**Hand-over after the visit: pallet packing station**

The customer packs bulky goods in large cartons and still straps and wraps each pallet by hand. They want a station at the end of the line that takes a loaded pallet from a forklift, straps it, wraps it in stretch film and passes it to the site's outfeed. It doesn't stack. We expect about 30 stations a year, each ordered by one customer for one hall.

**Load.** The wooden pallet is 1,130 mm across the line, 1,100 long and 150 high, on three lengthwise runners 135 wide, the outer two flush with its edges. The carton is 750 high. Together they weigh up to 1,500 kg. Drivers set pallets down up to 50 mm off centre. Transport height is 800 mm and speed 12 m/min, as on the outfeed.

**Packing.** One 16 mm polyester strap goes across the line, round the carton and the pallet's deck, through the opening between the blocks (400 long, from 22 to 118 above the pallet's underside). Then come six turns of film, reaching at least 50 mm down over the pallet. Light cartons mustn't shift during wrapping; the lid bears 600 N. Output is 40 pallets an hour.

**Supplies.** Strap coils: core 406, width 150, up to 600 across. Film rolls: 500 wide, core 76, 17 kg. Power is 380 V three-phase, 6 kW; air is 6 bar.

**Site.** The hall is dusty with cardboard, 5 to 40 °C. Everything, moving parts included, stays within 6.6 m across the line, 9.5 m along it and 3.8 m high. The crane lifts 1 t. We supply the front fence, at least 1.6 m high; the site adds the other guarding. EN 415 applies.

**Our side.** We are a usual special-machine builder, with machining, fabrication, painting, assembly and controls under one roof, and outside suppliers for castings, sheet metal, plastics, gears, heat treatment and plating.

## Design

## What the load dictates

The load stands 900 mm high on the transport level, so its top is at 1,700. Its corners lie 0.80 m from its middle. The strap must pass through a 96 mm high opening, above the bottom boards.

One pallet at a time would need about 100 s: 15 s in, 15 s strapping, 15 s to the next place, 49 s wrapping and 7 s out. Forty an hour allows 90 s. Strapping and wrapping therefore get their own places, 3,000 mm apart, and entry, strapping and wrapping each get a driven conveyor section.

## Choices that shape the line

| Choice | Taken | Alternative | Why it loses |
|---|---|---|---|
| Conveyor | three chain strands | driven rollers | at 150 mm pitch, about 50 driven rollers replace three shafts |
| Strap under the deck | rigid lance from one side | fixed channel below the pallet | it would cross three running chains and bind the runners too |
| Wrapping | arm turning above the load | turntable | it must turn a conveyor section and 1,500 kg |
| Wrapping | arm on a 460 mm slewing ring | large ring round the load | its bore would be over 1.6 m |
| Places | two | strap and wrap in one | the strap arch would stand between film and load |

The 6.6 m width leaves room for a one-piece lance. It is 2,220 long and moves 1,500.

## Carrying 1,500 kg on three runners

The strands lie 480 apart, under the runners. A 12B-2 duplex chain slides on HDPE strips on 60 × 90 × 4 channels. The longest leg spacing is 1,340. With a third of the load on one rail, bending is 4,905 N × (1,340/4 − 1,100/8) = 0.97 kN m. On 14,360 mm³ that gives 67 MPa, or 101 MPa if the middle rail takes half. The cross member over a pair of legs then has to carry the middle rail across 960 mm: 7,360 N × 960 / 4 = 1.77 kN m on 11,700 mm³, or 151 MPa.

The entry guides flare at 60° and catch a pallet 59 mm aside. They leave it within 25 mm of centre; the next guides, with 13 mm clearance each side, finish the job. Each strand has a screw take-up with 65 mm of travel.

## Getting a strap through a 96 mm opening

The lance is a 50 × 30 × 2 stainless tube with a strap channel on top, 44 mm high together. It passes 23 mm above the bottom boards and 29 mm below the deck's stringers. Fully out, it overhangs its front roller by 1,545 mm and sags about 3 mm, plus roller play. A fork centres the tip, and a ramp that starts 10 mm below it lifts it.

The strap runs round the arch in HDPE channels. Elastic flaps close the straight ones, and the tightened strap peels out between them. The loop takes about 5,700 mm and the load 3,900, so 1,800 comes back each cycle. A dancer in four falls of strap, with 700 mm of travel, stores 2,800. Its 10.5 kg keep 10.5 × 9.81 / 4 = 26 N in the strap.

The sealing head slides 250 mm on profile rails, so that it seals against the carton.

## Wrapping from above

A gantry of 150 mm square tube, 3,800 by 2,000 over its posts, carries the slewing ring. The arm's outermost point turns at 1.47 m; the posts' inner corners are at 1.95 m. About 500 kg hang on two 100 × 150 × 4 bridge beams, which see 26 MPa and sag under 2 mm.

A platen holds the carton down. Its cylinder hangs in a fixed quill through the ring; standing on the slew plate it would be 278 mm higher. With regulated air the platen presses with 210 to 520 N, its weight included.

A pair of jaws beside the conveyor holds the film's end for the first turn, sinks away, then rises to grip while a hot wire cuts.

## What each axis needs and gets

The film pull is 5 N m / 0.03 m = 167 N at the stretch roller, plus up to about 60 N of roll drag: 230 N.

| Axis | Needs | Rated drive |
|---|---|---|
| Conveyor section | 14.7 kN × 0.25 = 3.7 kN | 300 N m / 45.8 mm = 6.5 kN |
| Lance | rolling friction; its inverter holds it to 150 N, 6 N m at the pulley | 350 N |
| Head slide | friction and light contact | 1,257 mm² × 0.24 MPa = 300 N |
| Strap feed | 26 N and channel friction | 5.5 N m / 49.6 mm = 111 N |
| Platen lift | 34 kg: 334 N | 1,500 N |
| Arm | 230 N × 0.80 m = 184 N m, plus starting | 450 N m |
| Film lift | 45 kg: 440 N | 900 N |
| Clamp lift | 16 kg: 160 N | 380 N |
| Film jaws | squeeze on the web | 70 N m |

The conveyor's motor chain carries 6.5 kN against a minimum breaking load of 57.8 kN. The 35 mm drive shaft sees 36 MPa in torsion and, between the bearings beside the motor chain, about 190 MPa in bending (6.5 kN × 169 × 429 / 598 = 788 N m), so it is made of 42CrMo4. That leaves out the keyway under the sprocket: its notch in rotating bending has to be worked out before release, and a thicker shaft taken if this one falls short. At the arm's pinion, 90 N m on a 45 mm radius makes 2 kN on teeth 44 wide, about 30 MPa.

## Pieces for thirty stations a year

At this volume, tooling for castings or pressings isn't worth having. Nearly everything starts as sawn section or laser-cut plate, located in jigs.

| Pieces | Material | Process and what it asks |
|---|---|---|
| Conveyor beds, cabinet, gantry, arm | S235 | sawn sections and laser-cut plates, welded, then coated |
| Skins, doors, hoods, guards | DC01, 1.5 and 2 mm; lower-stressed sheet | laser cut; folds have an inside radius equal to thickness |
| Deck, head carriage, hub flange | S235 | laser cut; bearing seats milled after welding |
| Lance, strap chute | stainless 304 | sawn tube |
| Straight strap channels; wear strips | HDPE | extruded profile, sawn and drilled |
| Track flaps | TPU | extruded profile, cut to length |
| Guide rollers and their pins | C45 | turned |
| Reel hub; platen | aluminium 6061-T6 | turned; laser cut |
| Drive shafts | 42CrMo4 | ground bar, four keyways in one setting |
| Pinion | 42CrMo4 | turned, hobbed, hardened, bore ground |

Bought parts include the gearmotors, chains, sprockets, bearings, rails, belts, cylinders, slewing and slip rings, sealing head and controls.

## Cables, air and stopping

Controls sit in a closed bay behind sealed doors. Cables leave through a membrane in its floor, then run in floor ducts or up one gantry post. The slip ring feeds the arm's film lift. Hoses to the film jaws hang in free loops.

Five emergency stops and the service door's switch act on two channels. They remove motor torque, close the brakes, kill sealing head and hot wire, and vent the air. A rod lock holds the platen; check valves hold up the film clamp. Each channel also runs through two pairs of terminals, one for the site's gate switch and one for its light curtains. They leave our works open, so the station can't be armed until the site's contacts close them.

## Building and servicing it

1. Weld and level the conveyor beds; fit strips, shafts, motors and chains.
2. Weld the cabinet; fit lance, head and dancer, then arch, reel and controls.
3. Raise the gantry posts and bolt on the top frame.
4. Fit slewing ring, quill, drive, arm, platen, film lift and clamp.
5. Add fences and ducts, connect, wire in the site's gate switch and light curtains, and test every stop.

The arm's gearmotor lifts out upward with its pinion while the arm stays up. The service door and a hatch in the head open the strap's nip for threading.

## Check against the brief

- **1,500 kg:** met by calculation for static load, 151 MPa in a cross member with half on the middle rail, against a yield strength of 235. Fatigue of its welds at 40 pallets an hour isn't shown and must be calculated before release; the remedy would be a thicker tube wall.
- **Pallet fit, 800 mm, 12 m/min:** met; 250°/s on a 45.8 mm radius gives 200 mm/s.
- **50 mm off centre:** met, 59 mm.
- **Strap through the opening:** clearances met; threading round the arch to be tested.
- **Film 50 mm over the pallet:** 76 mm at the lowest position, but stretched film narrows; to be tested. The 26 mm to spare are enough for 2 × 26 = 52 mm of narrowing, 10% of the width. With the film carriage's bottom stop 18 mm higher, 16 mm of narrowing, 3% of the width, would use up all there is to spare, and stretched film usually loses more. The conveyor's guides, 10 mm under the film shelf's bolt heads, allow no lower stop; if the film narrows by more than 52 mm, the stretch roller's brake must be set weaker. The six turns are a control setting.
- **Lid load 600 N:** met at rest, 520 N at the highest setting. The shock of landing at up to 100 mm/s is to be measured, and the descent throttled if it exceeds 600 N. Holding light cartons is to be tested.
- **40 an hour:** the wrapping place needs 64 s, so 56 an hour calculated; to be tested.
- **Coils and film rolls:** met. The reel's outer flange is loose, and its knobs press it onto the coil: one 3 mm too wide still leaves 16 − 4 − 3 = 9 mm of their thread in the core pins. Whether a coil under 150 mm slips on the pins is to be tested. The reel's axis is 2,265 mm above the floor; a platform or hoist for lifting 20 kg coils there isn't in the model yet.
- **Space:** met, 6.1 × 8.5 × 3.37 m with the cabinet's doors open, the take-ups run out and the arm's sweep.
- **Crane 1 t:** met on estimate; the heaviest unit is about 800 kg. The station is estimated at 2,750 kg.
- **380 V, 6 kW, 6 bar:** met on estimate, because the conveyors run only with the other axes at home: 3 × 3.7 kN × 0.2 m/s = 2.2 kW at the chains and at most 0.96 kW at 24 V make 3.2 kW before losses.
- **Dust, 5 to 40 °C:** control bay built for IP54; long run to be tested. Whether the bay stays cool enough in a 40 °C hall is open: set the heat of inverters and power supply against the fan's flow through its filters.
- **Fence 1.6 m:** met, 1.79 m.
- **EN 415:** to be assessed together with the site's guarding.
- **Cost:** not costed.

Weak spots: the arm sweeps outside the gantry at both ends, so the site's light curtains matter. The stop circuit keeps the whole station dead until those curtains are wired into it. Their distance from the sweep is still missing: it has to be worked out from the arm's stopping time, which must be measured first, and the model doesn't have it. For this the arm is run in our works, fenced off all round, with links across the open terminals; they come out again before delivery. The jaws squeeze the web with only about 200 N, so holding 230 N depends on film that clings to rubber. Only the fixed jaw has a rubber pad; if the web slips in a pull test, the moving jaw needs one too. Parked, they stand 12 mm below the film. The film side outweighs the other column by about 60 kg, which the slewing ring must carry: 60 × 9.81 × 1.2 m = 0.7 kN m, still to be compared with the ring's rating.

design.py (build123d, millimetres) builds the pieces and their assembly, and ends with product, the parts list, where each made piece names the folder of its shop programs. Its other words: bodies: what moves as one, the first standing still; joins: how the copies of a body hold; joints: a tree, each at 0 in the pose drawn; stops: copies that meet at the end of a range; couples: gears, screws, belts and cables; springs: their two ends; cables: drawn only; order: each copy with the way it comes from, and how far; show: about six seconds of the product at work; stands: false if it is held, hung or bolted down; mounted: what a wall, door or bench holds; carries: the load of its use; yearly: how many are made in a year; spec: the ratings, loads, sizes and flows of such a product; drives: what moves each axis; tools: tool points with their payload. Part 1 of 7:

FILE: design.py
"""Pallet packing station: three-strand chain conveyor, side-seal lance strapper and rotary-arm wrapping gantry."""
import math

from build123d import *


X, Y, Z, O = Vector(1, 0, 0), Vector(0, 1, 0), Vector(0, 0, 1), Vector(0, 0, 0)
CUT = Mode.SUBTRACT
SIDES = (-1, 1)
CLEAR = {4: 4.5, 5: 5.5, 6: 6.6, 8: 9, 10: 11, 12: 13.5, 14: 15.5, 16: 17.5, 20: 22}  # ISO 273, medium
COARSE = {4: 0.7, 5: 0.8, 6: 1, 8: 1.25, 10: 1.5, 12: 1.75, 14: 2, 16: 2, 20: 2.5}
HEXAGON = {5: (8, 3.5, 4.7), 6: (10, 4, 5.2), 8: (13, 5.3, 6.8), 10: (16, 6.4, 8.4), 12: (18, 7.5, 10.8), 14: (21, 8.8, 12.8), 16: (24, 10, 14.8), 20: (30, 12.5, 18)}  # flats, head, nut
SOCKET = {4: (7, 3), 5: (8.5, 4), 6: (10, 5), 8: (13, 6), 10: (16, 8), 12: (18, 10)}  # ISO 4762: head, key
SINK = 2.24  # ISO 10642: head over thread
RIVET_NUTS = {4: (6, 4.7, 8.7, 4.5), 5: (7, 5.6, 9.8, 5.5), 6: (9, 7.2, 11.2, 6.5)}  # hole, neck, depth once set, thread length
SLOT_WASHERS = {"Nose washer": (16, 8.4, 1.6), "Adapter washer": (24, 13, 2.5)}  # ISO 7089, M8 and M12: outside, bore, thickness


def grid(us, vs):
    return [(u, v) for u in us for v in vs]


def pair(half):
    return (-half, half)


def spaced(first, last, count):
    return [first + (last - first) * k / (count - 1) for k in range(count)]


def circle(d, count, start=0):
    return [(d / 2 * math.cos(a), d / 2 * math.sin(a)) for a in (math.radians(start + 360 * k / count) for k in range(count))]


# Conveyor. Sections are (start, length) along y.
CHAIN_TOP, STRAND_GAP = 800, 480
STRANDS = (-STRAND_GAP, 0, STRAND_GAP)
TAKE_UP = 65  # 2% of a strand's length
ENTRY, MAIN = (0, 1890), (1900, 2810)
WRAP = (sum(MAIN) + TAKE_UP + 20, MAIN[1])  # a like section with a drive of its own; it hands the pallet on to the site's outfeed
ENTRY_LEGS, ENTRY_CROSS = (220, 1560), (480, 750, 1180)
MAIN_LEGS, MAIN_CROSS = (220, 1560, 2590), (480, 750, 1180, 2330)
PITCH, ROLLER, LINK_H, LINK_W, ROW, INNER_W = 19.05, 12.07, 16.13, 38.8, 9.73, 11.68  # ISO 606 chain 12B-2, straight plates, 42.2 over its pins
TEETH, TOOTH_W, SPROCKET_OD, SPROCKET_HUB, HUB_END = 15, 10.8, 100, 69, 28
PITCH_R = PITCH / 2 / math.sin(math.pi / TEETH)
AXLE_Z, AXLE_IN, AXLE_BOLT = CHAIN_TOP - LINK_H / 2 - PITCH_R, 60, 12
RAIL_W, RAIL_H, RAIL_WALL, RAIL_Z, RAIL_IN = 60, 90, 4, 685, 125
RAIL_TOP = RAIL_Z + RAIL_H
STRIP_FLOOR, STRIP_LIP, STRIP_SKIRT, STRIP_SCREWS = CHAIN_TOP - LINK_H - RAIL_TOP, 17, 6, spaced(160, 310, 4)
STRIP_GROOVE, STRIP_STEP, STRIP_PIN_ROOM = 42, 4, 53  # the step guides the chain's plates; pin ends and connecting link run free above it
STRIP_WEAR = 2  # a wear strip's screw heads lie this far under the chain
RETURN_W, RETURN_FLOOR = 50, AXLE_Z - PITCH_R - LINK_H / 2 - RAIL_Z
TUBE, TUBE_WALL = 60, 3
BED_W, CROSS_Z = 2 * STRAND_GAP + RAIL_W, RAIL_Z - TUBE
LEG_Z, LEG_HOLES, FOOT_T, FOOT_THREAD, FOOT_LUG = 70, spaced(125, 575, 10), 12, 16, 55  # the lug takes a floor anchor
EARTHED_LEGS, LEG_EARTH_Z = (ENTRY[0] + ENTRY_LEGS[-1], *[MAIN[0] + y for y in MAIN_LEGS], WRAP[0] + MAIN_LEGS[0]), 100
BRACE_Z, BRACE_H, BRACE_FLANGE, BRACE_T, BRACE_HOLES = 425, 80, 35, 3, spaced(-390, 390, 5)
PLATE_T, CHEEK_T, NUT_BAR = 8, 10, (90, 25)
SLEEVE_D, SLEEVE_HOLE, SLEEVE_PROUD = 16, 16.5, 0.5  # round an M10 bolt that crosses a tube
NOSE_BACK, NOSE_R, NOSE_TOP, NOSE_LOW, NOSE_SCREWS, NOSE_SCREW_Z = 245, 45, 22, 58, (95, 155), 735
JACK_Y, JACK_Z, JACK_T = 60, 668, 12  # y from the axle, z from the floor
JACK_L, LINK_SLACK = 160, 10  # screw and slots leave the whole take-up once a new chain's slack is taken out
DRIVE_Y, DRIVE_Z, SNUB_GAP, SNUB_Z = 965, 560, 110, AXLE_Z - 2 * PITCH_R
SHAFT_D, SHAFT_L, KEY_W, KEY_H, KEY_L, KEY_DEPTH, KEY_SHIFT = 35, 1150, 10, 8, 40, 5, 6  # DIN 6885 key
UNIT_BOLTS, UNIT_FLANGE, UNIT_HUB, UNIT_L, UNIT_RIM, UNIT_GRUB_Z = 130, 15, 34, 44.4, 46.1, 39  # UCFL207
MOTOR_X, MOTOR_Z, MOTOR_LINKS, MOTOR_FACE, MOTOR_FOOT = -370, 400, 54, 35, 115
MOTOR_Y = DRIVE_Y - math.sqrt(((MOTOR_LINKS - TEETH) * PITCH / 2) ** 2 - (DRIVE_Z - MOTOR_Z) ** 2)
MOTOR_BOLTS = grid((35, 185), pair(50))
CRADLE_W, CRADLE_T = 230, 6
GUARD_X, GUARD_T, GUARD_Y, GUARD_Z, GUARD_SCREWS, GUARD_BACK_SCREWS, GUARD_SLOT = (-42, 32), 2, (555, 1035), 330, grid((-30,), pair(15)), grid((54, 84), (0,)), SHAFT_D + 10
CHEEK_HALF, CHEEK_FOOT, CHEEK_LOW = (ENTRY_CROSS[2] - ENTRY_CROSS[1] - TUBE) / 2 - 2, 88, 72
GUIDE_X, GUIDE_W, GUIDE_H, GUIDE_TOP, GUIDE_IN, GUIDE_LEAD = 578, 20, 30, 835, 380, 60  # the lead-ins are mitred at this angle
FLARE_X, FLARE_H, FLARE_SLOPE, FLARE_T, FLARE_RIM, FLARE_Y = 590, 60, 60, 5, 35, (350, 1620)  # the entry guides centre a pallet that is set down up to 60 aside
FLARE_OUT, WING_TIP = FLARE_X + FLARE_H / math.tan(math.radians(FLARE_SLOPE)), (686, 885)
ENTRY_BRACKETS, MAIN_BRACKETS = (*ENTRY_CROSS[1:], ENTRY_LEGS[1]), (MAIN_CROSS[0], MAIN_CROSS[2], MAIN_LEGS[1], MAIN_CROSS[3])  # over cross members
BRACKET_T, BRACKET_TOP = 12, 765
EYE_Y, EYE_X, EYE_D, EYE_T = (600, MAIN[0] + 2450, WRAP[0] + 2450), 537, 18, 3  # they look up at the right-hand runner, which has no gaps
APRON_X, APRON_H, APRON_T, JUNCTION_AT, JUNCTION = (-320, STRAND_GAP - TUBE / 2), 75, 2, (370, 585), (50, 25, 40)

# The load
PALLET_Y, PALLET_W, PALLET_L, PALLET_H, BOARD, PALLET_BLOCK = 3400, 1130, 1100, 150, 22, (135, 100)
CARTON_H, LID_H, LID_T = 750, 115, 8

# Strapper. Its pieces are drawn with y = 0 in the plane of the strap.
STRAP_Y = 3750
CAB_LEFT, CAB_RIGHT, CAB_HALF, CAB_LOW, CAB_TOP, CAB_SEAM, SKIN = -3420, -1050, 450, 80, 1840, 675, 2
BAR, BAR_WALL, CORNER_POST = 50, 3, 100
BAR_SECTION = (BAR, BAR, BAR_WALL)
FRAME_Y, FRAME_LEFT, FRAME_RIGHT, FRAME_TOP = CAB_HALF - SKIN - BAR / 2, CAB_LEFT + SKIN, CAB_RIGHT - CORNER_POST, CAB_TOP - SKIN
POST_X = (FRAME_LEFT + BAR / 2, (FRAME_LEFT + BAR + FRAME_RIGHT) / 2)
END_X, TIE_HALF, CAB_FEET = CAB_RIGHT - CORNER_POST / 2, FRAME_Y - BAR / 2, (-3300, -1268)
BASE_Z, SEAM_Z, SILL_Z, ROOF_Z = CAB_LOW + BAR / 2, CAB_SEAM - BAR / 2, 991, FRAME_TOP - BAR / 2  # middles of the rails
BACK_SCREWS = spaced(-3340, -1228, 4)
DOOR_MID, DOOR_W, DOOR_Z, DOOR_H, DOOR_DEEP, DOOR_T, DOOR_GAP = -2815, 585, 1050, 770, 18, 1.5, 2
HINGE_D, HINGE_H, HINGE_IN, LOCK_IN, LOCK_D, MULLION = 16, 40, 150, 60, 22, 35
CAM_BEHIND, CAM_T, CAM_LEAD = DOOR_DEEP + DOOR_GAP + SKIN, 3, (6, 1.6)  # the cam rides onto the back of the skin and holds the door on its seal
DOOR_SWITCH_GAP = 3.5
SERVICE_X, SERVICE_W, SERVICE_Z, SERVICE_H, SERVICE_SWITCH = -1163, 990, 690, 1130, (-1260, 1760)  # a door to dancer, nip and lance
DOORS = {"left door": (DOOR_MID, -1, DOOR_W, DOOR_Z, DOOR_H), "right door": (DOOR_MID, 1, DOOR_W, DOOR_Z, DOOR_H), "service door": (SERVICE_X, -1, SERVICE_W, SERVICE_Z, SERVICE_H)}  # free edge, hinge side, width, foot, height
SEAL_W, SEAL_T, SEAL_OUT = 10, 3, 1.5  # on the skin; a door's rim sinks into it by a third
LANCE_W, LANCE_H, LANCE_WALL, LANCE_Z, LANCE_TIP, LANCE_L, LANCE_TRAVEL = 50, 30, 2, 845, -825, 2220, 1500
LANCE_TAIL = LANCE_TIP - LANCE_L
WALL_Y, WALL_T, LANCE_WALL_X, LANCE_WALL_TOP, LANCE_TIES = 40, 10, (-3180, -812), 955, (-2800, POST_X[1], END_X)
ROLLER_D, ROLLER_FLANGE, ROLLER_GROOVE, ROLLER_HALF, ROLLER_X, ROLLER_PIN = 80, 92, 50, 31, (-1260, -870), 12
SMALL_BEARING, LARGE_BEARING, SEAT_GRIP = (15, 32, 9), (25, 47, 12), 0.02  # 6002 and 6005: bore, outside, width; seats N7
BELT_PITCH, BELT_W, BELT_TOOTH, BELT_BACK, BELT_LINE, PULLEY_TEETH = 10, 25, 2.5, 2, 0.92, 25  # T10
PULLEY_R = PULLEY_TEETH * BELT_PITCH / 2 / math.pi
BELT_OUT = PULLEY_R - BELT_LINE + BELT_BACK
LUG_SECTION, CLAMP_T, CLAMP_SCREWS, BUFFER_D, BUFFER_H, STOP_LUG = (100, 80, 4), 12, grid(pair(30), pair(19)), 30, 20, (50, 70, 10)
PULLEY_X, PULLEY_Z, LANCE_SPAN = -3100, LANCE_Z - LUG_SECTION[1] - BELT_OUT, 1760
LANCE_SWITCHES = (LANCE_TAIL + 30, LANCE_TAIL + LANCE_TRAVEL - 30)
SMALL_WORM = dict(size=40, flange=110, bolts=90, thread=8, neck=32, shaft=18, key=6, keyway=2.8, reach=66, motor=(120, 260))
LARGE_WORM = dict(size=63, flange=170, bolts=140, thread=10, neck=40, shaft=25, key=8, keyway=3.3, reach=85, motor=(158, 330))
DECK_X, DECK_HALF, DECK_Z, DECK_T, DECK_TIES, DECK_BOLT_Y = (-1850, -790), 230, SILL_Z + BAR / 2, 12, (-1800, END_X), 115
DECK_TOP, SEAT_DEEP, RAIL_SEAT_W, BLOCK_SEAT_W = DECK_Z + DECK_T, 1, 20.2, 46  # seats are milled after welding
HEAD_RAIL_Z = DECK_TOP - SEAT_DEEP
CARRIAGE_TOOLING, HUB_TOOLING, SLEW_TOOLING = grid((100, 570), pair(110)), circle(330, 4, 45), circle(480, 4)  # holes that hold these plates on the mill
GUIDEWAY_W, GUIDEWAY_H, GUIDEWAY_PITCH, GUIDEWAY_END, GUIDEWAY_SEAT = 20, 17.5, 60, 20, 9  # size 20 profile rail
BLOCK_H, BLOCK_W, BLOCK_L, BLOCK_SCREWS = 30, 44, 77.5, grid(pair(18), pair(16))
HEAD_RAIL_X, HEAD_RAIL_Y, HEAD_RAIL_HOLES, HEAD_BLOCKS, HEAD_TRAVEL = -1400, 170, 10, (-1345, -1125), 250
HEAD_BACK, HEAD_FACE, HEAD_HALF, HEAD_Z, HEAD_TOP, HEAD_T, HEAD_SLOT = -1400, -745, 250, HEAD_RAIL_Z + BLOCK_H - SEAT_DEEP, 1783, 12, 25
HEAD_MID, COVER_SCREWS, PAD_T = (HEAD_Z + HEAD_TOP) / 2, (-1340, -1130, -1000, -830), 10
HATCH_X, PAD_Y, SENSOR_Z = -1062, (HEAD_HALF + HEAD_SLOT) / 2, -200
PLUG_X, PLUG_Z, PLUGS = -1015, (1440, 1490, 1540), {"Sealer plug": 32, "Encoder plug": 28, "Motor plug": 38}  # three shells, none of which fits another's socket
HEAD_RAM = dict(bore=40, stroke=HEAD_TRAVEL, cap=54, cap_l=33, body=355, bolts=38, thread=6, collar=(35, 21), rod=16, shoulder=30, tip=(12, 24))  # ISO 15552
RAM_X, RAM_Y, RAM_Z = -1425, -60, 1105
SEALER_L, SEALER_H, SEALER_BOLTS = 220, 300, grid((-170, -70), pair(110))
FEED_X, FEED_Z, FEED_D, FEED_W, PINCH_D, PINCH_TREAD, PINCH_SQUEEZE = -1130, 1350, 100, 30, 60, 15, 0.2  # on the bare wheel; the strap adds its thickness
STRAP_W, STRAP_T = 16, 0.8
NIP_Z, STRAP_R = FEED_Z + (FEED_D - STRAP_T) / 2, ROLLER_GROOVE / 2 + 0.5
HEAD_ROLLER = (-1330, NIP_Z + STRAP_R)
PINCH_Z = FEED_Z + (FEED_D + PINCH_D) / 2 - STRAP_T - PINCH_SQUEEZE
LEVER_ARM, LEVER_L, LEVER_T, LEVER_SEAT, LEVER_LIFT = 85, 200, 19, 15, 1.1  # bright flat bar; the spring stands at twice the roller's arm
LEVER_PIN, LEVER_SHOULDER, SPRING_LUG_T = 12, 20.2, 20  # ISO 7379 shoulder screw
LEVER_X, LEVER_Y = FEED_X - LEVER_ARM, WALL_Y - LEVER_SHOULDER / 2
NIP_SPRING = dict(wire=2.5, outer=15, active_coils=10, free_length=60, fitted_length=50)  # 20 N/mm: 200 N, and 400 N on the strap
CHUTE_SECTION, CHUTE_GAP, CHUTE_T, CHUTE_Z, CHUTE_SCREWS = (20, 6, 1), 22, 3, FEED_Z + FEED_D / 2, grid((-1055, -1021), (1367,))
TRACK_W, TRACK_H, TRACK_WALL, TRACK_FLOOR, TRACK_ROOM, TRACK_END = 30, 14, 12.5, 5, 18, 30  # TRACK_H is over the flaps
FLAP_T, FLAP_SLIT, FLAP_Y, FLAP_NECK, FLAP_FOOT, FLAP_ROOT = 1.2, 5, 12.6, 1.4, 2.4, 8  # each flap sits in a dovetail at FLAP_Y
FUNNEL_W, FUNNEL_L, MOUTH_L = 21, 25, 85  # flared ends; the mouth is where the strap dives onto the lance
ROLLER_TREAD, ROLLER_CHANNEL, ROLLER_CLIP_Z, FEED_GROOVE = LANCE_W / 2 + 0.5, TRACK_W / 2 + 1, ROLLER_HALF + 0.2, STRAP_W + 1
BEND_R, BEND_LEG, BEND_SCREWS, FLARE, DIVE, FLARE_L = 60, 150, (95, 130), 10, 18, 12
BEND_SIZE = BEND_R + TRACK_H
ARCH_SECTION, ARCH_LEFT, ARCH_RIGHT, ARCH_TOP, CAP_T = (120, 100, 4), -780, 880, 2225, 3  # inner faces
HANGER_GAP = 6  # over the lance's flaps; the deck's end sinks as the head runs out
ARCH_UNDER, TRACK_Z, HANGER_Z = ARCH_TOP - ARCH_SECTION[0], LANCE_Z + LANCE_H, LANCE_Z + LANCE_H + TRACK_H + HANGER_GAP
SHELF_X, SHELF_T, SHELF_BOLT_Y, CATCHER_X = -1150, 15, 290, LANCE_TIP + LANCE_TRAVEL + 5
TRACKS = {"Left": (ARCH_UNDER - BEND_LEG - HEAD_TOP - 12, 2), "Top": (ARCH_RIGHT - ARCH_LEFT - BEND_SIZE - BEND_LEG - 2, 7), "Right": (ARCH_UNDER - TRACK_Z - BEND_SIZE - BEND_LEG - 2, 5),
          "Head": (HEAD_TOP - HEAD_MID - SEALER_H / 2 - 2, 2), "Lance": (LANCE_TRAVEL - 100, 7), "Catcher": (ARCH_RIGHT - BEND_SIZE - CATCHER_X - 1, 2)}  # length, and screws enough to keep a warm track flat
FORK_X, FORK_MOUTH, RAMP_T = 610, 68, 20  # they centre and lift the lance's tip
PEDESTAL_X, PEDESTAL_HALF, PEDESTAL_T, PEDESTAL_SKIN = 905, (175, 200), 12, 2
PEDESTAL_TOP, ARCH_BOLTS, PEDESTAL_ANCHORS = TRACK_Z - PEDESTAL_T, grid((-100, 135), pair(100)), grid(pair(130), pair(235))
NOSE_BOX_X, NOSE_BOX_HALF, NOSE_BOX_Z, NOSE_BOX_SCREWS = -805, 200, (690, 1005), grid(pair(218), (720, 970))
REEL_X, REEL_Z, REEL_D, REEL_T, COIL_D, COIL_CORE, COIL_W = -3150, 2265, 700, 4, 600, 406, 150
REEL_POST, REEL_POST_Y, REEL_POST_TOP, REEL_FOOT, REEL_TIES, REEL_BOLT_Y = (180, 100, 4), -160, 2365, 12, (-3280, -3020), (-230, -90)
REEL_HUB_D, REEL_SPIGOT, REEL_HUB_SCREWS, CORE_PIN_D = 90, 60, circle(75, 4, 45), 20
BRAKE_D, BRAKE_BORE, BRAKE_FLANGE, BRAKE_SCREWS, ARMATURE_T = 150, 92, (190, 4), circle(170, 4, 45), 5
BRAKE_PORT = (REEL_X + 190, -95)  # where its lead leaves the roof
REEL_HALF, REEL_POST_FACE = COIL_W / 2 + 5, REEL_POST_Y + REEL_POST[1] / 2
REEL_CLIP_Z = REEL_HALF + 0.2
CORE_PINS, CORE_TAPER = circle(COIL_CORE - CORE_PIN_D - 2, 3, 90), (13, 20)  # the taper leads the coil on
HOOD_X, HOOD_HALF, HOOD_H, HOOD_T, HOOD_FOOT = (-1730, -1220), 250, 240, 1.5, 30
HOOD_SCREWS = grid((HOOD_X[0] - HOOD_FOOT / 2 - 2, HOOD_X[1] + HOOD_FOOT / 2 + 2), pair(200))
TOWER_X, TOWER_Y, TOWER_D = -2310, -300, 52
# The dancer hangs in four falls of strap under the hood. Its 10.5 kg keep 26 N in the strap, and it stores 2800: 1800 taken back and the rest for what the braked reel runs on
DANCER_X, DANCER_PITCH, DANCER_TRAVEL, DANCER_FALLS, DANCER_BLOCKS = -1572, 4 * STRAP_R, 700, 4, (-110, -10)
DANCER_HALF, DANCER_UNDER, DANCER_OVER, DANCER_WEIGHT = 98, 150, 35, (70, 25, 130)
DANCER_BUFFER = (40, 30)  # two of them catch the dancer when the coil runs out or the strap breaks
DANCER_Z, STAND_Z, STAND_HALF = DECK_TOP + DANCER_BUFFER[1] + DANCER_UNDER, 2010, 150
STAND_ROLLERS, DANCER_ROLLERS = spaced(-DANCER_PITCH, DANCER_PITCH, 3), pair(DANCER_PITCH / 2)
MAST_Y, MAST, MAST_Z, MAST_HOLES = WALL_Y + WALL_T + BLOCK_H, (80, 15), 1040, 16
DANCER_BUFFERS, DANCER_SENSOR = [(DANCER_X + x, WALL_Y + 15) for x in pair(50)], (DANCER_X + 90, WALL_Y + 22)
PANEL_Y, PANEL_T, DIN_Z, DIN_L, DIN_SCREWS = -200, 2.5, (1650, 1400, 1160), 1000, spaced(-450, 450, 3)
BAY_RIGHT, BAY_GAP, ENTRY_SLOT = POST_X[1] + BAR / 2, 1.5, (-3275, -2345, -295, -212)  # the control bay is shut all round and its gaps are caulked, IP54
SCREEN_AT, SCREEN, SCREEN_SCREWS, RESET_Z = (60, 1480), (190, 140), grid(pair(105), pair(60)), 1340
EARTH_AT, DOOR_EARTH = (-3340, 1070), (135, 1230)
FAN_Y, FAN_Z, FAN_W, FAN_DEEP, FAN_SCREWS, VENT_Z, FILTER_T = -285, 1120, 120, 38, grid(pair(52.5), pair(52.5)), 1690, 14
VALVES_AT, AIR_UNIT_Y, AIR_UNIT_Z, AIR_HOLE_Y, MAINS_Y, STOP_Z, SWITCH_Z, MAINS_Z = (-1650, 170), 200, 850, 320, -340, 1300, 1500, 1230

# Wrapping gantry. Its pieces are drawn about the axis of the arm.
WRAP_Y, GANTRY_X, GANTRY_Y, GANTRY_TOP = 6950, 1825, 925, 2860  # middles of the posts
POST_SECTION, BEAM_SECTION, BRIDGE_Y = (150, 150, 4), (100, 150, 4), 450
POST_W, GANTRY_UNDER = POST_SECTION[0], GANTRY_TOP - POST_SECTION[1]
SOLE, SOLE_T, SOLE_ANCHORS, RIB_H, RIB_T = 330, 12, grid(pair(125), pair(125)), 180, 10
FLANGE_T, CORNER_PAD_T, FLANGE_REACH, KNEE_OFF, FLANGE_BOLTS = 15, 20, 185, 40, ((135, -20), (-20, 135), (105, 105))
POST_TOP, SOLE_EARTH = GANTRY_UNDER - CORNER_PAD_T - FLANGE_T, (125, -60)
WASHER = (30, 17, 3)  # ISO 7089, M16
CABLE_WAY, POST_PORT_Z, BEAM_PORT_X = 80, 300, -600
TABLE_HALF, TABLE_T, TABLE_WINDOW = (510, 500), 12, 260
TABLE_Z = GANTRY_UNDER - TABLE_T
MODULE, RING_TEETH, PINION_TEETH, PINION_W, BACKLASH, PINION_ANGLE = 5, 90, 18, 44, 0.3, 45
PINION_AT = circle(MODULE * (RING_TEETH + PINION_TEETH), 1, PINION_ANGLE)[0]
SLEW_BORE, SLEW_RACE, SLEW_H, SLEW_STEP, SLEW_INNER_CIRCLE, SLEW_OUTER_CIRCLE = 250, 360, 50, 8, 290, 400
SLEW_INNER_BOLTS, SLEW_OUTER_BOLTS = circle(SLEW_INNER_CIRCLE, 8, 22.5), circle(SLEW_OUTER_CIRCLE, 8, 22.5)
# The slewing ring is centred in a milled recess of a bolted plate, which is shimmed on the welded table, and centres the hub's milled spigot
SLEW_PLATE_HALF, SLEW_PLATE_T, PILOT = (325, 360), 20, 3
SLEW_PLATE_BOLTS, SLEW_PLATE_TOP = ((-295, -330), (295, -330), (295, 40), (60, 330), (-295, 330)), GANTRY_UNDER + SLEW_PLATE_T
ADAPTER_BOLTS, ADAPTER_HOLE = ((290, 97), (290, 323), (195, 92), (195, 325)), 16  # the wide holes let the pinion be set to its backlash
HUB_TOP, HUB_FLANGE_T = GANTRY_UNDER + PILOT - SLEW_H - SLEW_STEP, 20 - PILOT
HUB_SECTION, HUB_FLANGE_D, ARM_Z, COLUMN_SECTION, COLUMN_X, COLUMN_Z = (300, 300, 8), 432, 2400, (150, 100, 5, 8), 1130, 900
ARM_END = COLUMN_X + BEAM_SECTION[1]
QUILL_D, QUILL_TUBE, QUILL_BORE, QUILL_Z, QUILL_FLANGE_D, QUILL_FLANGE_T = 220, 230, 208, 2452, 330, 12  # turned to QUILL_D for the slip ring
QUILL_TOP, QUILL_PORT_Z, QUILL_BOLTS, BUSH_SHELF_Z = SLEW_PLATE_TOP + QUILL_FLANGE_T + 10, 2632, circle(SLEW_INNER_CIRCLE, 4), 2625
SLIP_RING_Z, SLIP_RING_H, SLIP_RING_D, SLIP_RING_FLOAT = 2490, 110, (240, 278), 10
PLATEN_TRAVEL, PLATEN_HALF, PLATEN_Z, PLATEN_T, PLATEN_PAD = 700, 400, 2365, 15, 10
PLATEN_RAM = dict(bore=63, stroke=PLATEN_TRAVEL, cap=75, cap_l=40, body=890, bolts=56.5, thread=8, collar=(45, 27), rod=20, shoulder=37, tip=(16, 32), lock=70)  # ISO 15552, with rod lock
ROD_D, ROD_X, ROD_L, BUSH_D, BUSH_L, BUSH_FLANGE, BUSH_SCREWS, ROD_FLANGE_SCREWS = 25, 71, 955, 40, 59, (62, 8), circle(51, 4, 45), circle(58, 4, 45)  # LMF25
ROD_FLANGE_T, LOCK_NUT_H, ROD_WASHER, HUB_PORT, ARM_PORT = 12, 8, (40, CLEAR[10], 5), 40, 28
STOP_BOX, STOP_BOX_Z, STOP_BOX_SCREWS = (80, 60), 1200, ((-28, -28), (28, 28))  # on the back of both front posts
TOP_HOOD_L, TOP_HOOD_HALF, TOP_HOOD_H, TOP_HOOD_SCREWS = 660, 380, 655, 320
LIFT_X, LIFT_Z, LIFT_RANGE, LIFT_BLOCKS, LIFT_RAIL_Z, LIFT_RAIL_HOLES = COLUMN_X + BEAM_SECTION[1] / 2, 1650, (-498, 210), pair(150), 947, 19  # at its lowest, the film reaches 76 down over the pallet
LIFT_BELT_X, LIFT_PULLEY_Z, LIFT_SPAN = ARM_END + 10 + LUG_SECTION[1] + BELT_OUT, 2200, 1180
CARRIAGE_Y, CARRIAGE_T, CARRIAGE_X, CARRIAGE_HALF = BEAM_SECTION[0] / 2 + BLOCK_H, 8, 1020, 300
FILM_AT, FILM_D, FILM_CORE, FILM_H, FILM_PLUG, STRETCH_AT, STRETCH_D = (1215, 290), 230, 76, 500, 12, (1070, 135), 60
FILM_IDLER_D, FILM_IDLERS = 40, [(STRETCH_AT[0] + x, STRETCH_AT[1] + 62) for x in pair(27)]  # they lay the film 228 degrees round the stretch roller
ROLL_SPRING, ROLL_WASHER = dict(wire=3, outer=34, active_coils=4, free_length=45, fitted_length=30), (50, ROD_D + 0.5, 3)  # 100 N on the roll's plugs: it holds back 20 N or more

# Film clamp and cutter. It stands under the web between the load's corner and the parked carriage; its y runs along the web, its x outward
CLAMP_AT, CLAMP_TURN, CLAMP_TRAVEL, CLAMP_OPEN = (780, -245), -31, FILM_H + 20, 8
JAW_TOP, JAW_T, JAW_PAD, JAW_PIVOT, JAW_SQUARE = 862, 15, 4, (-24, 252), 16
JAW_DRIVE, CLAMP_LOOP_X, CLAMP_LOOP_Z = (112, 245, 112), -130, 440  # the rotary cylinder's case, and where the hoses loop beside it
JAW_FOOT, JAW_SCREWS, CUTTER_SCREWS = JAW_TOP - CLAMP_TRAVEL, grid(pair(16), pair(30)), grid((19,), (257, 307))
RISER_X, RISER_BACK, RISER_Z, RISER_CAP, RISER_SLIDE = 90, 80, 20, 40, 200
RISER_TOP, RISER_MID = RISER_Z + 2 * RISER_CAP + RISER_SLIDE + CLAMP_TRAVEL, RISER_Z + RISER_CAP + RISER_SLIDE / 2
RISER_SCREWS, SLIDE_SCREWS = grid(pair(18), (RISER_Z + RISER_CAP / 2, RISER_TOP - RISER_CAP / 2)), grid(pair(22), pair(60))
RISER_PORTS, RISER_FITTING = (RISER_Z + 2 * RISER_CAP + 60, RISER_TOP - RISER_CAP / 2), (20, 16)
CLAMP_POST, CLAMP_VALVES_Y = (80, 80, 5), 235

# Fences, floor duct and operator's fittings
FENCE_H, FENCE_SECTION, FENCE_FOOT, FENCE_LOW, FENCE_GAP = 1790, (60, 60, 2), (160, 100), 120, 6
LEFT_FENCE, RIGHT_FENCE = (80, (-2380, -820)), (2380, (810, 1600, 2390))  # y, and x of the posts
RETURN_FENCE = (RIGHT_FENCE[1][-1], 2560)  # x, and y of its first post: a wide panel that runs on along the line
STILE, WIRE, MESH = (25, 25, 1.5), 3, (25, 100)
FENCE_BAY = (FENCE_H - FENCE_LOW - 3 * STILE[0]) / 2
DUCT_X, DUCT_Y, DUCT_W, DUCT_H, DUCT_T, DUCT_FOOT, DUCT_L, CROSS_DUCT_L = -775, 485, 200, 60, 2, 25, 1300, 1600
REAR_DUCT_X, CALL_PORT_Z = -1500, 60
SIDE_DUCTS = [DUCT_Y + DUCT_W / 2 + DUCT_FOOT + k * DUCT_L for k in range(2)]
STATION_Y, STATION_T, STATION_BOX, STATION_Z, STATION_FRAME = 430, 6, (130, 100, 210), 530, (150, 345, 760)
CALL_AT, CALL_SECTION, CALL_Z, CALL_TILT, CALL_BOX = (715, 100), (40, 40, 2), 775, 35, (85, 110, 60)


# ---------------------------------------------------------------- features that many pieces share


def facing(point, way):
    """The plane through a point that looks along a way."""
    return Plane(point, x_dir=Y if abs(Vector(way).X) > 0.9 else X if abs(Vector(way).X) < 1e-6 else Y, z_dir=way)


def side_view(y):
    """The plane at y in which a sketch is drawn as (x, z); it extrudes toward -y."""
    return Plane.XZ.offset(-y)


def block(x0, x1, y0, y1, z0, z1, mode=Mode.ADD):
    with Locations(((x0 + x1) / 2, (y0 + y1) / 2, (z0 + z1) / 2)):
        Box(abs(x1 - x0), abs(y1 - y0), abs(z1 - z0), mode=mode)


def boss(points, way, d, length, mode=Mode.ADD):
    with Locations(*[facing(point, way).location for point in points]):
        Cylinder(d / 2, length, align=(Align.CENTER, Align.CENTER, Align.MIN), mode=mode)


def drill(points, way, d, depth):
    boss(points, way, d, depth, CUT)


def countersink(points, way, thread, depth, sunk=0):
    with Locations(*[facing(point, -way).location for point in points]):
        CounterSinkHole(CLEAR[thread] / 2, SINK * thread / 2 + sunk, depth, 90)


def rivet_nut_holes(points, way, thread, wall):
    hole = RIVET_NUTS[thread][0]
    with Locations(*[facing(point, -way).location for point in points]):
        CounterSinkHole(hole / 2, hole / 2 + 0.5, wall, 90)


def outline(plane, corners, radius=0):
    with BuildSketch(plane) as sketch:
        area = sum(a[0] * b[1] - a[1] * b[0] for a, b in zip(corners, [*corners[1:], corners[0]]))
        Polygon(*(corners if area > 0 else corners[::-1]), align=None)
        if radius:
            fillet(sketch.vertices(), radius)
    return sketch.sketch


def panel(plane, u0, u1, v0, v1, radius=0):
    return outline(plane, [(u0, v0), (u1, v0), (u1, v1), (u0, v1)], radius)


def slots(plane, centres, travel, width, angle=0):
    with BuildSketch(plane) as sketch:
        with Locations(*centres):
            SlotCenterToCenter(travel, width, rotation=angle)
    return sketch.sketch


def polygon(plane, flats, sides=6):
    with BuildSketch(plane) as sketch:
        RegularPolygon(flats / 2, sides, major_radius=False)
    return sketch.sketch


def box_section(plane, w, h, wall, corner=None):
    """EN 10219 hollow section."""
    corner = corner or 2 * wall
    with BuildSketch(plane) as sketch:
        RectangleRounded(w, h, corner)
        RectangleRounded(w - 2 * wall, h - 2 * wall, corner - wall, mode=CUT)
    return sketch.sketch


def tube(plane, section, length, both=False):
    extrude(box_section(plane, *section), length, both=both)


def disc(plane, d):
    with BuildSketch(plane) as sketch:
        Circle(d / 2)
    return sketch.sketch


def fold_section(plane, corners, t):
    """Sheet t thick about a middle line, with bends of inside radius t."""
    points = [Vector(*corner) for corner in corners]
    ways = [(b - a).normalized() for a, b in zip(points, points[1:])]
    pairs = list(zip([ways[0], *ways], [*ways, ways[-1]]))
    shifts = [Z.cross(a + b) * (t / 2 / (1 + a.dot(b))) for a, b in pairs]
    rim = [p - s for p, s in zip(points, shifts)] + [p + s for p, s in zip(points, shifts)][::-1]
    with BuildSketch(plane) as sketch:
        Polygon(*rim, align=None)
        for point, shift, (a, b) in list(zip(points, shifts, pairs))[1:-1]:
            inward = shift if a.cross(b).Z > 0 else -shift
            fillet(sketch.vertices().sort_by_distance(point + inward)[0], t)
            fillet(sketch.vertices().sort_by_distance(point - inward)[0], 2 * t)
    return sketch.sketch


def toothed(tooth, count):
    """The face within the line of one tooth, repeated about z."""
    return Face(Wire([edge.rotate(Axis.Z, 360 * k / count) for k in range(count) for edge in tooth.edges()]))


def turn(profile):
    """Revolves (diameter, z) corners about z."""
    revolve(outline(Plane.XZ, [(d / 2, z) for d, z in profile]), Axis.Z)


# ---------------------------------------------------------------- standard parts


def make_hexagon_bolt(d, length):
    with BuildPart() as bolt:
        extrude(polygon(Plane.XY, HEXAGON[d][0]), HEXAGON[d][1])
        boss([O], -Z, d, length)
    return bolt.part


def make_cap_screw(d, length):
    with BuildPart() as screw:
        turn([(0, d), (SOCKET[d][0], d), (SOCKET[d][0], 0), (d, 0), (d, -length), (0, -length)])
        extrude(polygon(Plane.XY.offset(d), SOCKET[d][1]), -0.55 * d, mode=CUT)
    return screw.part


def make_button_screw(d, length):
    head, high = 1.75 * d if d != 5 else 9.5, 0.55 * d
    with BuildPart() as screw:
        turn([(0, high), (0.8 * d, high), (1.4 * d, 0.6 * high), (head, 0.15 * high), (head, 0), (d, 0), (d, -length), (0, -length)])
        extrude(polygon(Plane.XY.offset(high), SOCKET[d][1] - 1), -0.35 * d, mode=CUT)
    return screw.part


def make_countersunk_screw(d, length):
    with BuildPart() as screw:
        turn([(0, 0), (SINK * d, 0), (d, (1 - SINK) * d / 2), (d, -length), (0, -length)])
        extrude(polygon(Plane.XY, SOCKET[d][1] - 1), -0.35 * d, mode=CUT)
    return screw.part


def make_set_screw(d, length):
    with BuildPart() as screw:
        boss([O], -Z, d, length)
        extrude(polygon(Plane.XY, d / 2), -0.4 * d, mode=CUT)
    return screw.part


def make_nut(d):
    with BuildPart() as nut:
        extrude(polygon(Plane.XY, HEXAGON[d][0]), HEXAGON[d][2])
        drill([O], Z, d, HEXAGON[d][2])
    return nut.part


def make_rivet_nut(d, wall):
    """As set in a wall under z = 0: its small head sunk flush, its neck folded to a collar."""
    hole, neck, deep, threaded = RIVET_NUTS[d]
    with BuildPart() as nut:
        turn([(neck, 0), (hole + 1, 0), (hole, -0.5), (hole, -wall), (1.35 * hole, -wall), (1.35 * hole, -wall - 1.2), (hole, -wall - 1.2), (hole, -deep), (d, -deep), (d, threaded - deep), (neck, threaded - deep)])
    return nut.part


def make_ring(outside, bore, width):
    with BuildPart() as ring:
        turn([(bore, 0), (outside, 0), (outside, width), (bore, width)])
    return ring.part


# ---------------------------------------------------------------- conveyor


def chain_rail(length):
    """The channel's corner radii are not drawn"""
    with BuildPart() as rail:
        long, half = length - 2 * RAIL_IN, RAIL_W / 2
        block(-half, half, 0, long, 0, RAIL_H)
        block(RAIL_WALL - half, half - RAIL_WALL, 0, long, 0, RAIL_H - RAIL_WALL, CUT)
        ends = [AXLE_IN + y - RAIL_IN for y in NOSE_SCREWS]
        for side in SIDES:
            drill([(side * half, y, NOSE_SCREW_Z - RAIL_Z) for y in ends + [long - y for y in ends]], -side * X, CLEAR[8], RAIL_WALL)
        drill([(0, y, RAIL_H) for y in STRIP_SCREWS], -Z, CLEAR[6], RAIL_WALL)
    return rail.part


def make_entry_rail():
    return chain_rail(ENTRY[1])


def make_main_rail():
    return chain_rail(MAIN[1])


def make_nut_bar():
    """Welded inside a rail, it gives the nose screws their thread."""
    with BuildPart() as bar:
        extrude(panel(Plane.YZ, *pair(NUT_BAR[0] / 2), *pair(NUT_BAR[1] / 2), 3), PLATE_T / 2, both=True)
        drill([(-PLATE_T / 2, y, 0) for y in pair((NOSE_SCREWS[1] - NOSE_SCREWS[0]) / 2)], X, 8, PLATE_T)
    return bar.part


def mirrored(right):
    return right + [(-x, z) for x, z in right[::-1]]


def strip_corners(floor, *outside):
    return mirrored([(STRIP_GROOVE / 2, floor), (STRIP_GROOVE / 2, floor + STRIP_STEP), *outside])


def wear_strip(length):
    """It straddles the rail and is screwed at one end only, free to grow."""
    with BuildPart() as strip:
        room, half = STRIP_PIN_ROOM / 2, RAIL_W / 2
        outside = [(room, STRIP_FLOOR + STRIP_STEP), (room, STRIP_LIP), (half + 4, STRIP_LIP), (half + 4, -STRIP_SKIRT), (half + 0.3, -STRIP_SKIRT), (half + 0.3, 0)]
        extrude(outline(side_view(0), strip_corners(STRIP_FLOOR, *outside)), length - 2 * RAIL_IN, dir=Y)
        countersink([(0, y, STRIP_FLOOR) for y in STRIP_SCREWS], -Z, 6, STRIP_FLOOR, STRIP_WEAR)
    return strip.part


def make_entry_wear_strip():
    return wear_strip(ENTRY[1])


def make_main_wear_strip():
    return wear_strip(MAIN[1])


def return_strip(last_cross):
    with BuildPart() as strip:
        extrude(outline(side_view(0), strip_corners(RETURN_FLOOR, (RETURN_W / 2, RETURN_FLOOR + STRIP_STEP), (RETURN_W / 2, 0))), last_cross - ENTRY_CROSS[2] + TUBE, dir=Y)
        countersink([(0, TUBE / 2, RETURN_FLOOR)], -Z, 6, RETURN_FLOOR)
    return strip.part


def make_entry_return_strip():
    return return_strip(ENTRY_LEGS[-1])


def make_main_return_strip():
    return return_strip(MAIN_LEGS[-1])


def make_cross_member():
    with BuildPart() as member:
        extrude(box_section(Plane.YZ, TUBE, TUBE, TUBE_WALL), BED_W / 2, both=True)
    return member.part


NIP_GUARD_NUTS = grid(STRANDS, (0,))
GUARD_NUTS = NIP_GUARD_NUTS + [(MOTOR_X + x, y) for x, y in GUARD_SCREWS + GUARD_BACK_SCREWS]


def make_drive_cross_member():
    with BuildPart() as member:
        extrude(box_section(Plane.YZ, TUBE, TUBE, TUBE_WALL), BED_W / 2, both=True)
        rivet_nut_holes([(x, 0, TUBE / 2) for x in STRANDS], -Z, 6, TUBE_WALL)
        rivet_nut_holes([(x, y, -TUBE / 2) for x, y in GUARD_NUTS], Z, 5, TUBE_WALL)
    return member.part


def make_leg():
    with BuildPart() as leg:
        extrude(box_section(Plane.XY, TUBE, TUBE, TUBE_WALL), CROSS_Z - LEG_Z)
        drill([(0, -TUBE / 2, z - LEG_Z) for z in LEG_HOLES], Y, CLEAR[10], TUBE)
        drill([(0, TUBE / 2, BRACE_Z - LEG_Z)], -Y, SLEEVE_HOLE, TUBE_WALL)
    return leg.part


def make_leg_sleeve():
    """It bears on the far wall, so that the nut can't crush the tube."""
    return make_ring(SLEEVE_D, CLEAR[10], TUBE - TUBE_WALL + SLEEVE_PROUD)


def make_foot_plate():
    with BuildPart() as plate:
        extrude(panel(Plane.XY, *pair(TUBE / 2 + 5), *pair(TUBE / 2 + 5), 6), -FOOT_T)
        drill([O], -Z, FOOT_THREAD, FOOT_T)
    return plate.part


def make_levelling_foot():
    with BuildPart() as foot:
        turn([(0, 0), (80, 0), (80, 5), (32, 16), (FOOT_THREAD, 16), (FOOT_THREAD, 110), (0, 110)])
        extrude(polygon(Plane.XY.offset(16), HEXAGON[FOOT_THREAD][0]), 10)
        extrude(slots(Plane.XY, [(0, FOOT_LUG / 2)], FOOT_LUG, 30, 90), 5)
        drill([(0, FOOT_LUG, 0)], Z, CLEAR[12], 5)
    return foot.part


def make_brace():
    with BuildPart() as brace:
        z, y = (BRACE_H - BRACE_T) / 2, -BRACE_T / 2
        extrude(fold_section(Plane.YZ, [(-BRACE_FLANGE, z), (y, z), (y, -z), (-BRACE_FLANGE, -z)], BRACE_T), BED_W / 2, both=True)
        drill([(x, 0, 0) for x in pair(STRAND_GAP)], -Y, CLEAR[10], BRACE_T)
        drill([(x, 0, -12) for x in BRACE_HOLES], -Y, CLEAR[10], BRACE_T)
    return brace.part


def make_nose_plate():
    """About the idler's axle; the slot gives the take-up its travel."""
    with BuildPart() as plate:
        low = JACK_Z - AXLE_Z - 18
        extrude(outline(Plane.YZ, [(-NOSE_R, NOSE_TOP - 40), (-NOSE_R + 20, NOSE_TOP), (NOSE_BACK, NOSE_TOP), (NOSE_BACK, -NOSE_LOW), (JACK_Y + 30, -NOSE_LOW),
                                   (JACK_Y + 30, low), (JACK_Y - 20, low), (JACK_Y - 40, -NOSE_LOW), (-NOSE_R, -NOSE_LOW)], 6), PLATE_T / 2, both=True)
        drill([(-PLATE_T / 2, 0, 0)], X, CLEAR[AXLE_BOLT], PLATE_T)
        first, last = NOSE_SCREWS[0] - PITCH, NOSE_SCREWS[1] + LINK_SLACK + TAKE_UP
        extrude(slots(Plane.YZ, [((first + last) / 2, NOSE_SCREW_Z - AXLE_Z)], last - first, CLEAR[8]), PLATE_T, both=True, mode=CUT)
    return plate.part


def make_jack_bridge():
    with BuildPart() as bridge:
        extrude(panel(side_view(JACK_T), *pair(RAIL_W / 2), -15, 15), JACK_T)
        drill([O], Y, 12, JACK_T)
    return bridge.part


def make_drive_cheek():
    """About the drive shaft, which rises into the open slot."""
    with BuildPart() as cheek:
        top, snub, gap = RAIL_Z + 20 - DRIVE_Z, SNUB_Z - DRIVE_Z, SHAFT_D / 2 + 6
        extrude(outline(Plane.YZ, mirrored([(gap, gap), (gap, -CHEEK_LOW), (CHEEK_FOOT, -CHEEK_LOW), (CHEEK_HALF, CROSS_Z - DRIVE_Z - 5), (CHEEK_HALF, top)]), 12), CHEEK_T / 2, both=True)
        drill([(-CHEEK_T / 2, y, snub) for y in pair(SNUB_GAP)], X, CLEAR[AXLE_BOLT], CHEEK_T)
        drill([(-CHEEK_T / 2, y, 0) for y in pair(UNIT_BOLTS / 2)], X, 14, CHEEK_T)
    return cheek.part


def sprocket_teeth():
    """Two rows of teeth about z, with a gap toward +x."""
    seat, step = ROLLER / 2 + 0.15, 360 / TEETH
    flank, tip = Vector(PITCH_R - seat * math.cos(math.radians(55)), seat * math.sin(math.radians(55))), Vector(SPROCKET_OD / 2, 0).rotate(Axis.Z, step / 2 - 1)
    before = Vector(flank.X, -flank.Y)
    with BuildLine(mode=Mode.PRIVATE) as tooth:
        ThreePointArc(before, Vector(PITCH_R - seat, 0), flank)
        Polyline(flank, tip, tip.rotate(Axis.Z, 2), before.rotate(Axis.Z, step))
    return [toothed(tooth, TEETH).moved(Pos(0, 0, z - TOOTH_W / 2)) for z in pair(ROW)]


def make_drive_sprocket():
    with BuildPart() as sprocket:
        for row in sprocket_teeth():
            extrude(row, TOOTH_W, dir=Z)
        boss([(0, 0, -ROW - TOOTH_W / 2)], Z, SPROCKET_HUB, ROW + TOOTH_W / 2 + HUB_END)
        drill([(0, 0, HUB_END)], -Z, SHAFT_D, 2 * HUB_END)
        block(0, SHAFT_D / 2 + KEY_H - KEY_DEPTH + 0.3, *pair(KEY_W / 2), *pair(HUB_END), CUT)
        drill([(0, 0, HUB_END - 6)], -X, 8, SPROCKET_HUB / 2)
    return sprocket.part


def make_idler_sprocket():
    with BuildPart() as sprocket:
        for row in sprocket_teeth():
            extrude(row, TOOTH_W, dir=Z)
        boss([(0, 0, -ROW)], Z, SPROCKET_HUB, 2 * ROW)
        drill([(0, 0, HUB_END)], -Z, 40, 2 * HUB_END)
    return sprocket.part


def make_idler_bearing():
    half, seal = RAIL_W / 2, ROW + TOOTH_W / 2 + 0.1
    with BuildPart() as bearing:
        side = [(AXLE_BOLT + 0.2, half), (25, half), (25, seal + 1), (44, seal + 1), (44, seal), (39.9, seal)]
        turn(side + [(d, -z) for d, z in side[::-1]])
    return bearing.part


def chain_pins(wheels, start):
    """The pins of a chain round equal sprockets (y, z, 1 clockwise or -1), one of them at the angle start on the first; and a gap's angle on each sprocket."""
    runs = []
    for (y0, z0, hand0), (y1, z1, hand1) in zip(wheels, wheels[1:] + wheels[:1]):
        far, offset = math.hypot(y1 - y0, z1 - z0), (hand1 - hand0) * PITCH_R
        runs.append((math.degrees(math.atan2(z1 - z0, y1 - y0) + math.asin(offset / far)), math.sqrt(far ** 2 - offset ** 2)))
    pins, gaps, step = [], [], 360 / TEETH
    along = (runs[-1][0] + 90 - start) % step / step
    for (y, z, hand), (arrive, _), (leave, length) in zip(wheels, runs[-1:] + runs, runs):
        wrap = (hand * (arrive - leave)) % 360 / step
        on_wheel = lambda turned: Vector(y, z) + Vector(PITCH_R, 0).rotate(Axis.Z, arrive + hand * (90 - turned * step))
        gaps.append(arrive + hand * (90 - along * step))
        while along < wrap + length / PITCH - 1e-6:
            pins.append(on_wheel(min(along, wrap)) + Vector(PITCH, 0).rotate(Axis.Z, leave) * max(along - wrap, 0))
            along += 1
        along -= wrap + length / PITCH
    return pins, gaps, len(pins) - along + (runs[-1][0] + 90 - start) % step / step


def strand_wheels(section):
    """Drive sprocket, snub idler, near nose, far nose, snub idler. The outer nose stands where an even number of links fits."""
    near, far = AXLE_IN, section[1] - AXLE_IN
    wheels = lambda near, far: [(DRIVE_Y, DRIVE_Z, 1), (DRIVE_Y - SNUB_GAP, SNUB_Z, -1), (near, AXLE_Z, 1), (far, AXLE_Z, 1), (DRIVE_Y + SNUB_GAP, SNUB_Z, -1)]
    links = chain_pins(wheels(near, far), -90)[2]
    slack = (2 * round(links / 2 + 0.15) - links) * PITCH / 2
    return wheels(near - slack, far) if section == ENTRY else wheels(near, far + slack)


MOTOR_WHEELS = [(DRIVE_Y, DRIVE_Z, 1), (MOTOR_Y, MOTOR_Z, 1)]


def roller_chain(wheels):
    """In the plane z = 0. The side plates are drawn as unbroken bands"""
    pins = chain_pins(wheels, -90)[0]
    bends = [(a, b, c) for a, b, c in zip(pins[-1:] + pins, pins, pins[1:] + pins[:1]) if abs((b - a).cross(c - b).Z) > 1e-3]
    rims = [[b + Z.cross((c - b).normalized() + (b - a).normalized()).normalized() * side * LINK_H / 2 for a, b, c in bends] for side in (1, -1)]
    with BuildPart() as plates:
        for z0, z1 in ((-LINK_W / 2, -ROW - INNER_W / 2), pair(ROW - INNER_W / 2), (ROW + INNER_W / 2, LINK_W / 2)):
            extrude(outline(Plane.XY.offset(z0), [(p.X, p.Y) for p in rims[0]]), z1 - z0, dir=Z)
            extrude(outline(Plane.XY.offset(z0), [(p.X, p.Y) for p in rims[1]]), z1 - z0, dir=Z, mode=CUT)
    with BuildPart() as roller:
        Cylinder(ROLLER / 2, INNER_W)
    rollers = [roller.part.solid().moved(Pos(pin.X, pin.Y, z)) for pin in pins for z in pair(ROW)]
    return Part(Compound(plates.part.solids() + rollers).wrapped)


def make_entry_chain():
    return roller_chain(strand_wheels(ENTRY))


def make_main_chain():
    return roller_chain(strand_wheels(MAIN))


def make_motor_chain():
    return roller_chain(MOTOR_WHEELS)

SHAFT_KEYS = [x + KEY_SHIFT for x in sorted((*STRANDS, MOTOR_X))]


def make_drive_shaft():
    with BuildPart() as shaft:
        boss([(-SHAFT_L / 2, 0, 0)], X, SHAFT_D, SHAFT_L)
        extrude(slots(Plane.XY.offset(SHAFT_D / 2 - KEY_DEPTH), [(x, 0) for x in SHAFT_KEYS], KEY_L - KEY_W, KEY_W), KEY_H, mode=CUT)
    return shaft.part


def make_shaft_key():
    with BuildPart() as key:
        extrude(slots(Plane.XY, [(0, 0)], KEY_L - KEY_W, KEY_W), KEY_H)
    return key.part


def make_bearing_housing():
    with BuildPart() as housing:
        with BuildSketch():
            Circle(45)
            with Locations(*[(x, 0) for x in pair(UNIT_BOLTS / 2)]):
                Circle(15.5)
            Polygon((72, 13.8), (20, 40.3), (-20, 40.3), (-72, 13.8), (-72, -13.8), (-20, -40.3), (20, -40.3), (72, -13.8), align=None)
        extrude(amount=UNIT_FLANGE)
        boss([O], Z, 88, UNIT_HUB)
        drill([O], Z, UNIT_RIM + 0.1, UNIT_HUB)
        drill([(0, 0, 9)], Z, UNIT_RIM + 12.1, 20)
        drill([(x, 0, 0) for x in pair(UNIT_BOLTS / 2)], Z, 16, UNIT_FLANGE)
    return housing.part


def make_bearing_insert():
    with BuildPart() as ring:
        turn([(SHAFT_D, 1.5), (UNIT_RIM, 1.5), (UNIT_RIM, 9.05), (UNIT_RIM + 12, 9.05), (UNIT_RIM + 12, 28.95), (UNIT_RIM, 28.95), (UNIT_RIM, UNIT_L), (SHAFT_D, UNIT_L)])
        drill([(0, 0, UNIT_GRUB_Z)], X, 8, UNIT_RIM)
    return ring.part


def finned_motor(start, way, d, length, box_way):
    """An IEC motor with brake and encoder under its cowl, and its terminal box."""
    start = Vector(start)
    boss([start], way, 0.92 * d, 14)
    boss([start], way, 0.86 * d, 0.6 * length)
    with BuildSketch(facing(start + way * 24, way)) as fins:
        with PolarLocations(0, 10):
            Rectangle(d, 4)
    extrude(fins.sketch, 0.6 * length - 24)
    boss([start + way * 0.6 * length], way, d + 2, 0.4 * length)
    extrude(panel(facing(start + way * 0.3 * length, box_way), *pair(0.28 * d), *pair(0.28 * d), 6), 0.76 * d)


def make_conveyor_gearmotor():
    """Feet up, the output toward -x."""
    with BuildPart() as motor:
        extrude(outline(Plane.YZ, [(-72, MOTOR_FOOT - 15), (-80, -20), (-50, -75), (50, -75), (80, -20), (72, MOTOR_FOOT - 15)], 14), 210, dir=X)
        block(10, 210, *pair(72), MOTOR_FOOT - 22, MOTOR_FOOT)
        finned_motor((210, 0, 0), X, 174, 400, -Y)
        drill([O], X, SHAFT_D + 0.1, 60)
        drill([(20, 0, 0)], X, SHAFT_D + 15.1, 20.1)
        drill([(x, y, MOTOR_FOOT) for x, y in MOTOR_BOLTS], -Z, 12, 22)
    return motor.part


def make_conveyor_motor_shaft():
    with BuildPart() as shaft:
        turn([(0, MOTOR_FACE + 18), (SHAFT_D, MOTOR_FACE + 18), (SHAFT_D, -20.05), (SHAFT_D + 15, -20.05), (SHAFT_D + 15, -40.05), (SHAFT_D, -40.05), (SHAFT_D, -59), (0, -59)])
        block(0, SHAFT_D / 2 + KEY_H - KEY_DEPTH, *pair(KEY_W / 2), MOTOR_FACE - 26, MOTOR_FACE + 14)
    return shaft.part


def make_motor_cradle():
    with BuildPart() as cradle:
        y0, y1 = ENTRY_CROSS[0] + (TUBE + CRADLE_T) / 2 - MOTOR_Y, ENTRY_CROSS[1] - (TUBE + CRADLE_T) / 2 - MOTOR_Y
        top = RAIL_Z - 15 - MOTOR_Z - MOTOR_FOOT
        extrude(fold_section(Plane.YZ.offset(5), [(y0, top), (y0, CRADLE_T / 2), (y1, CRADLE_T / 2), (y1, top)], CRADLE_T), CRADLE_W, dir=X)
        extrude(slots(Plane.XY, [(x, y - 6) for x, y in MOTOR_BOLTS], 16, CLEAR[12], 90), CRADLE_T, mode=CUT)
    return cradle.part
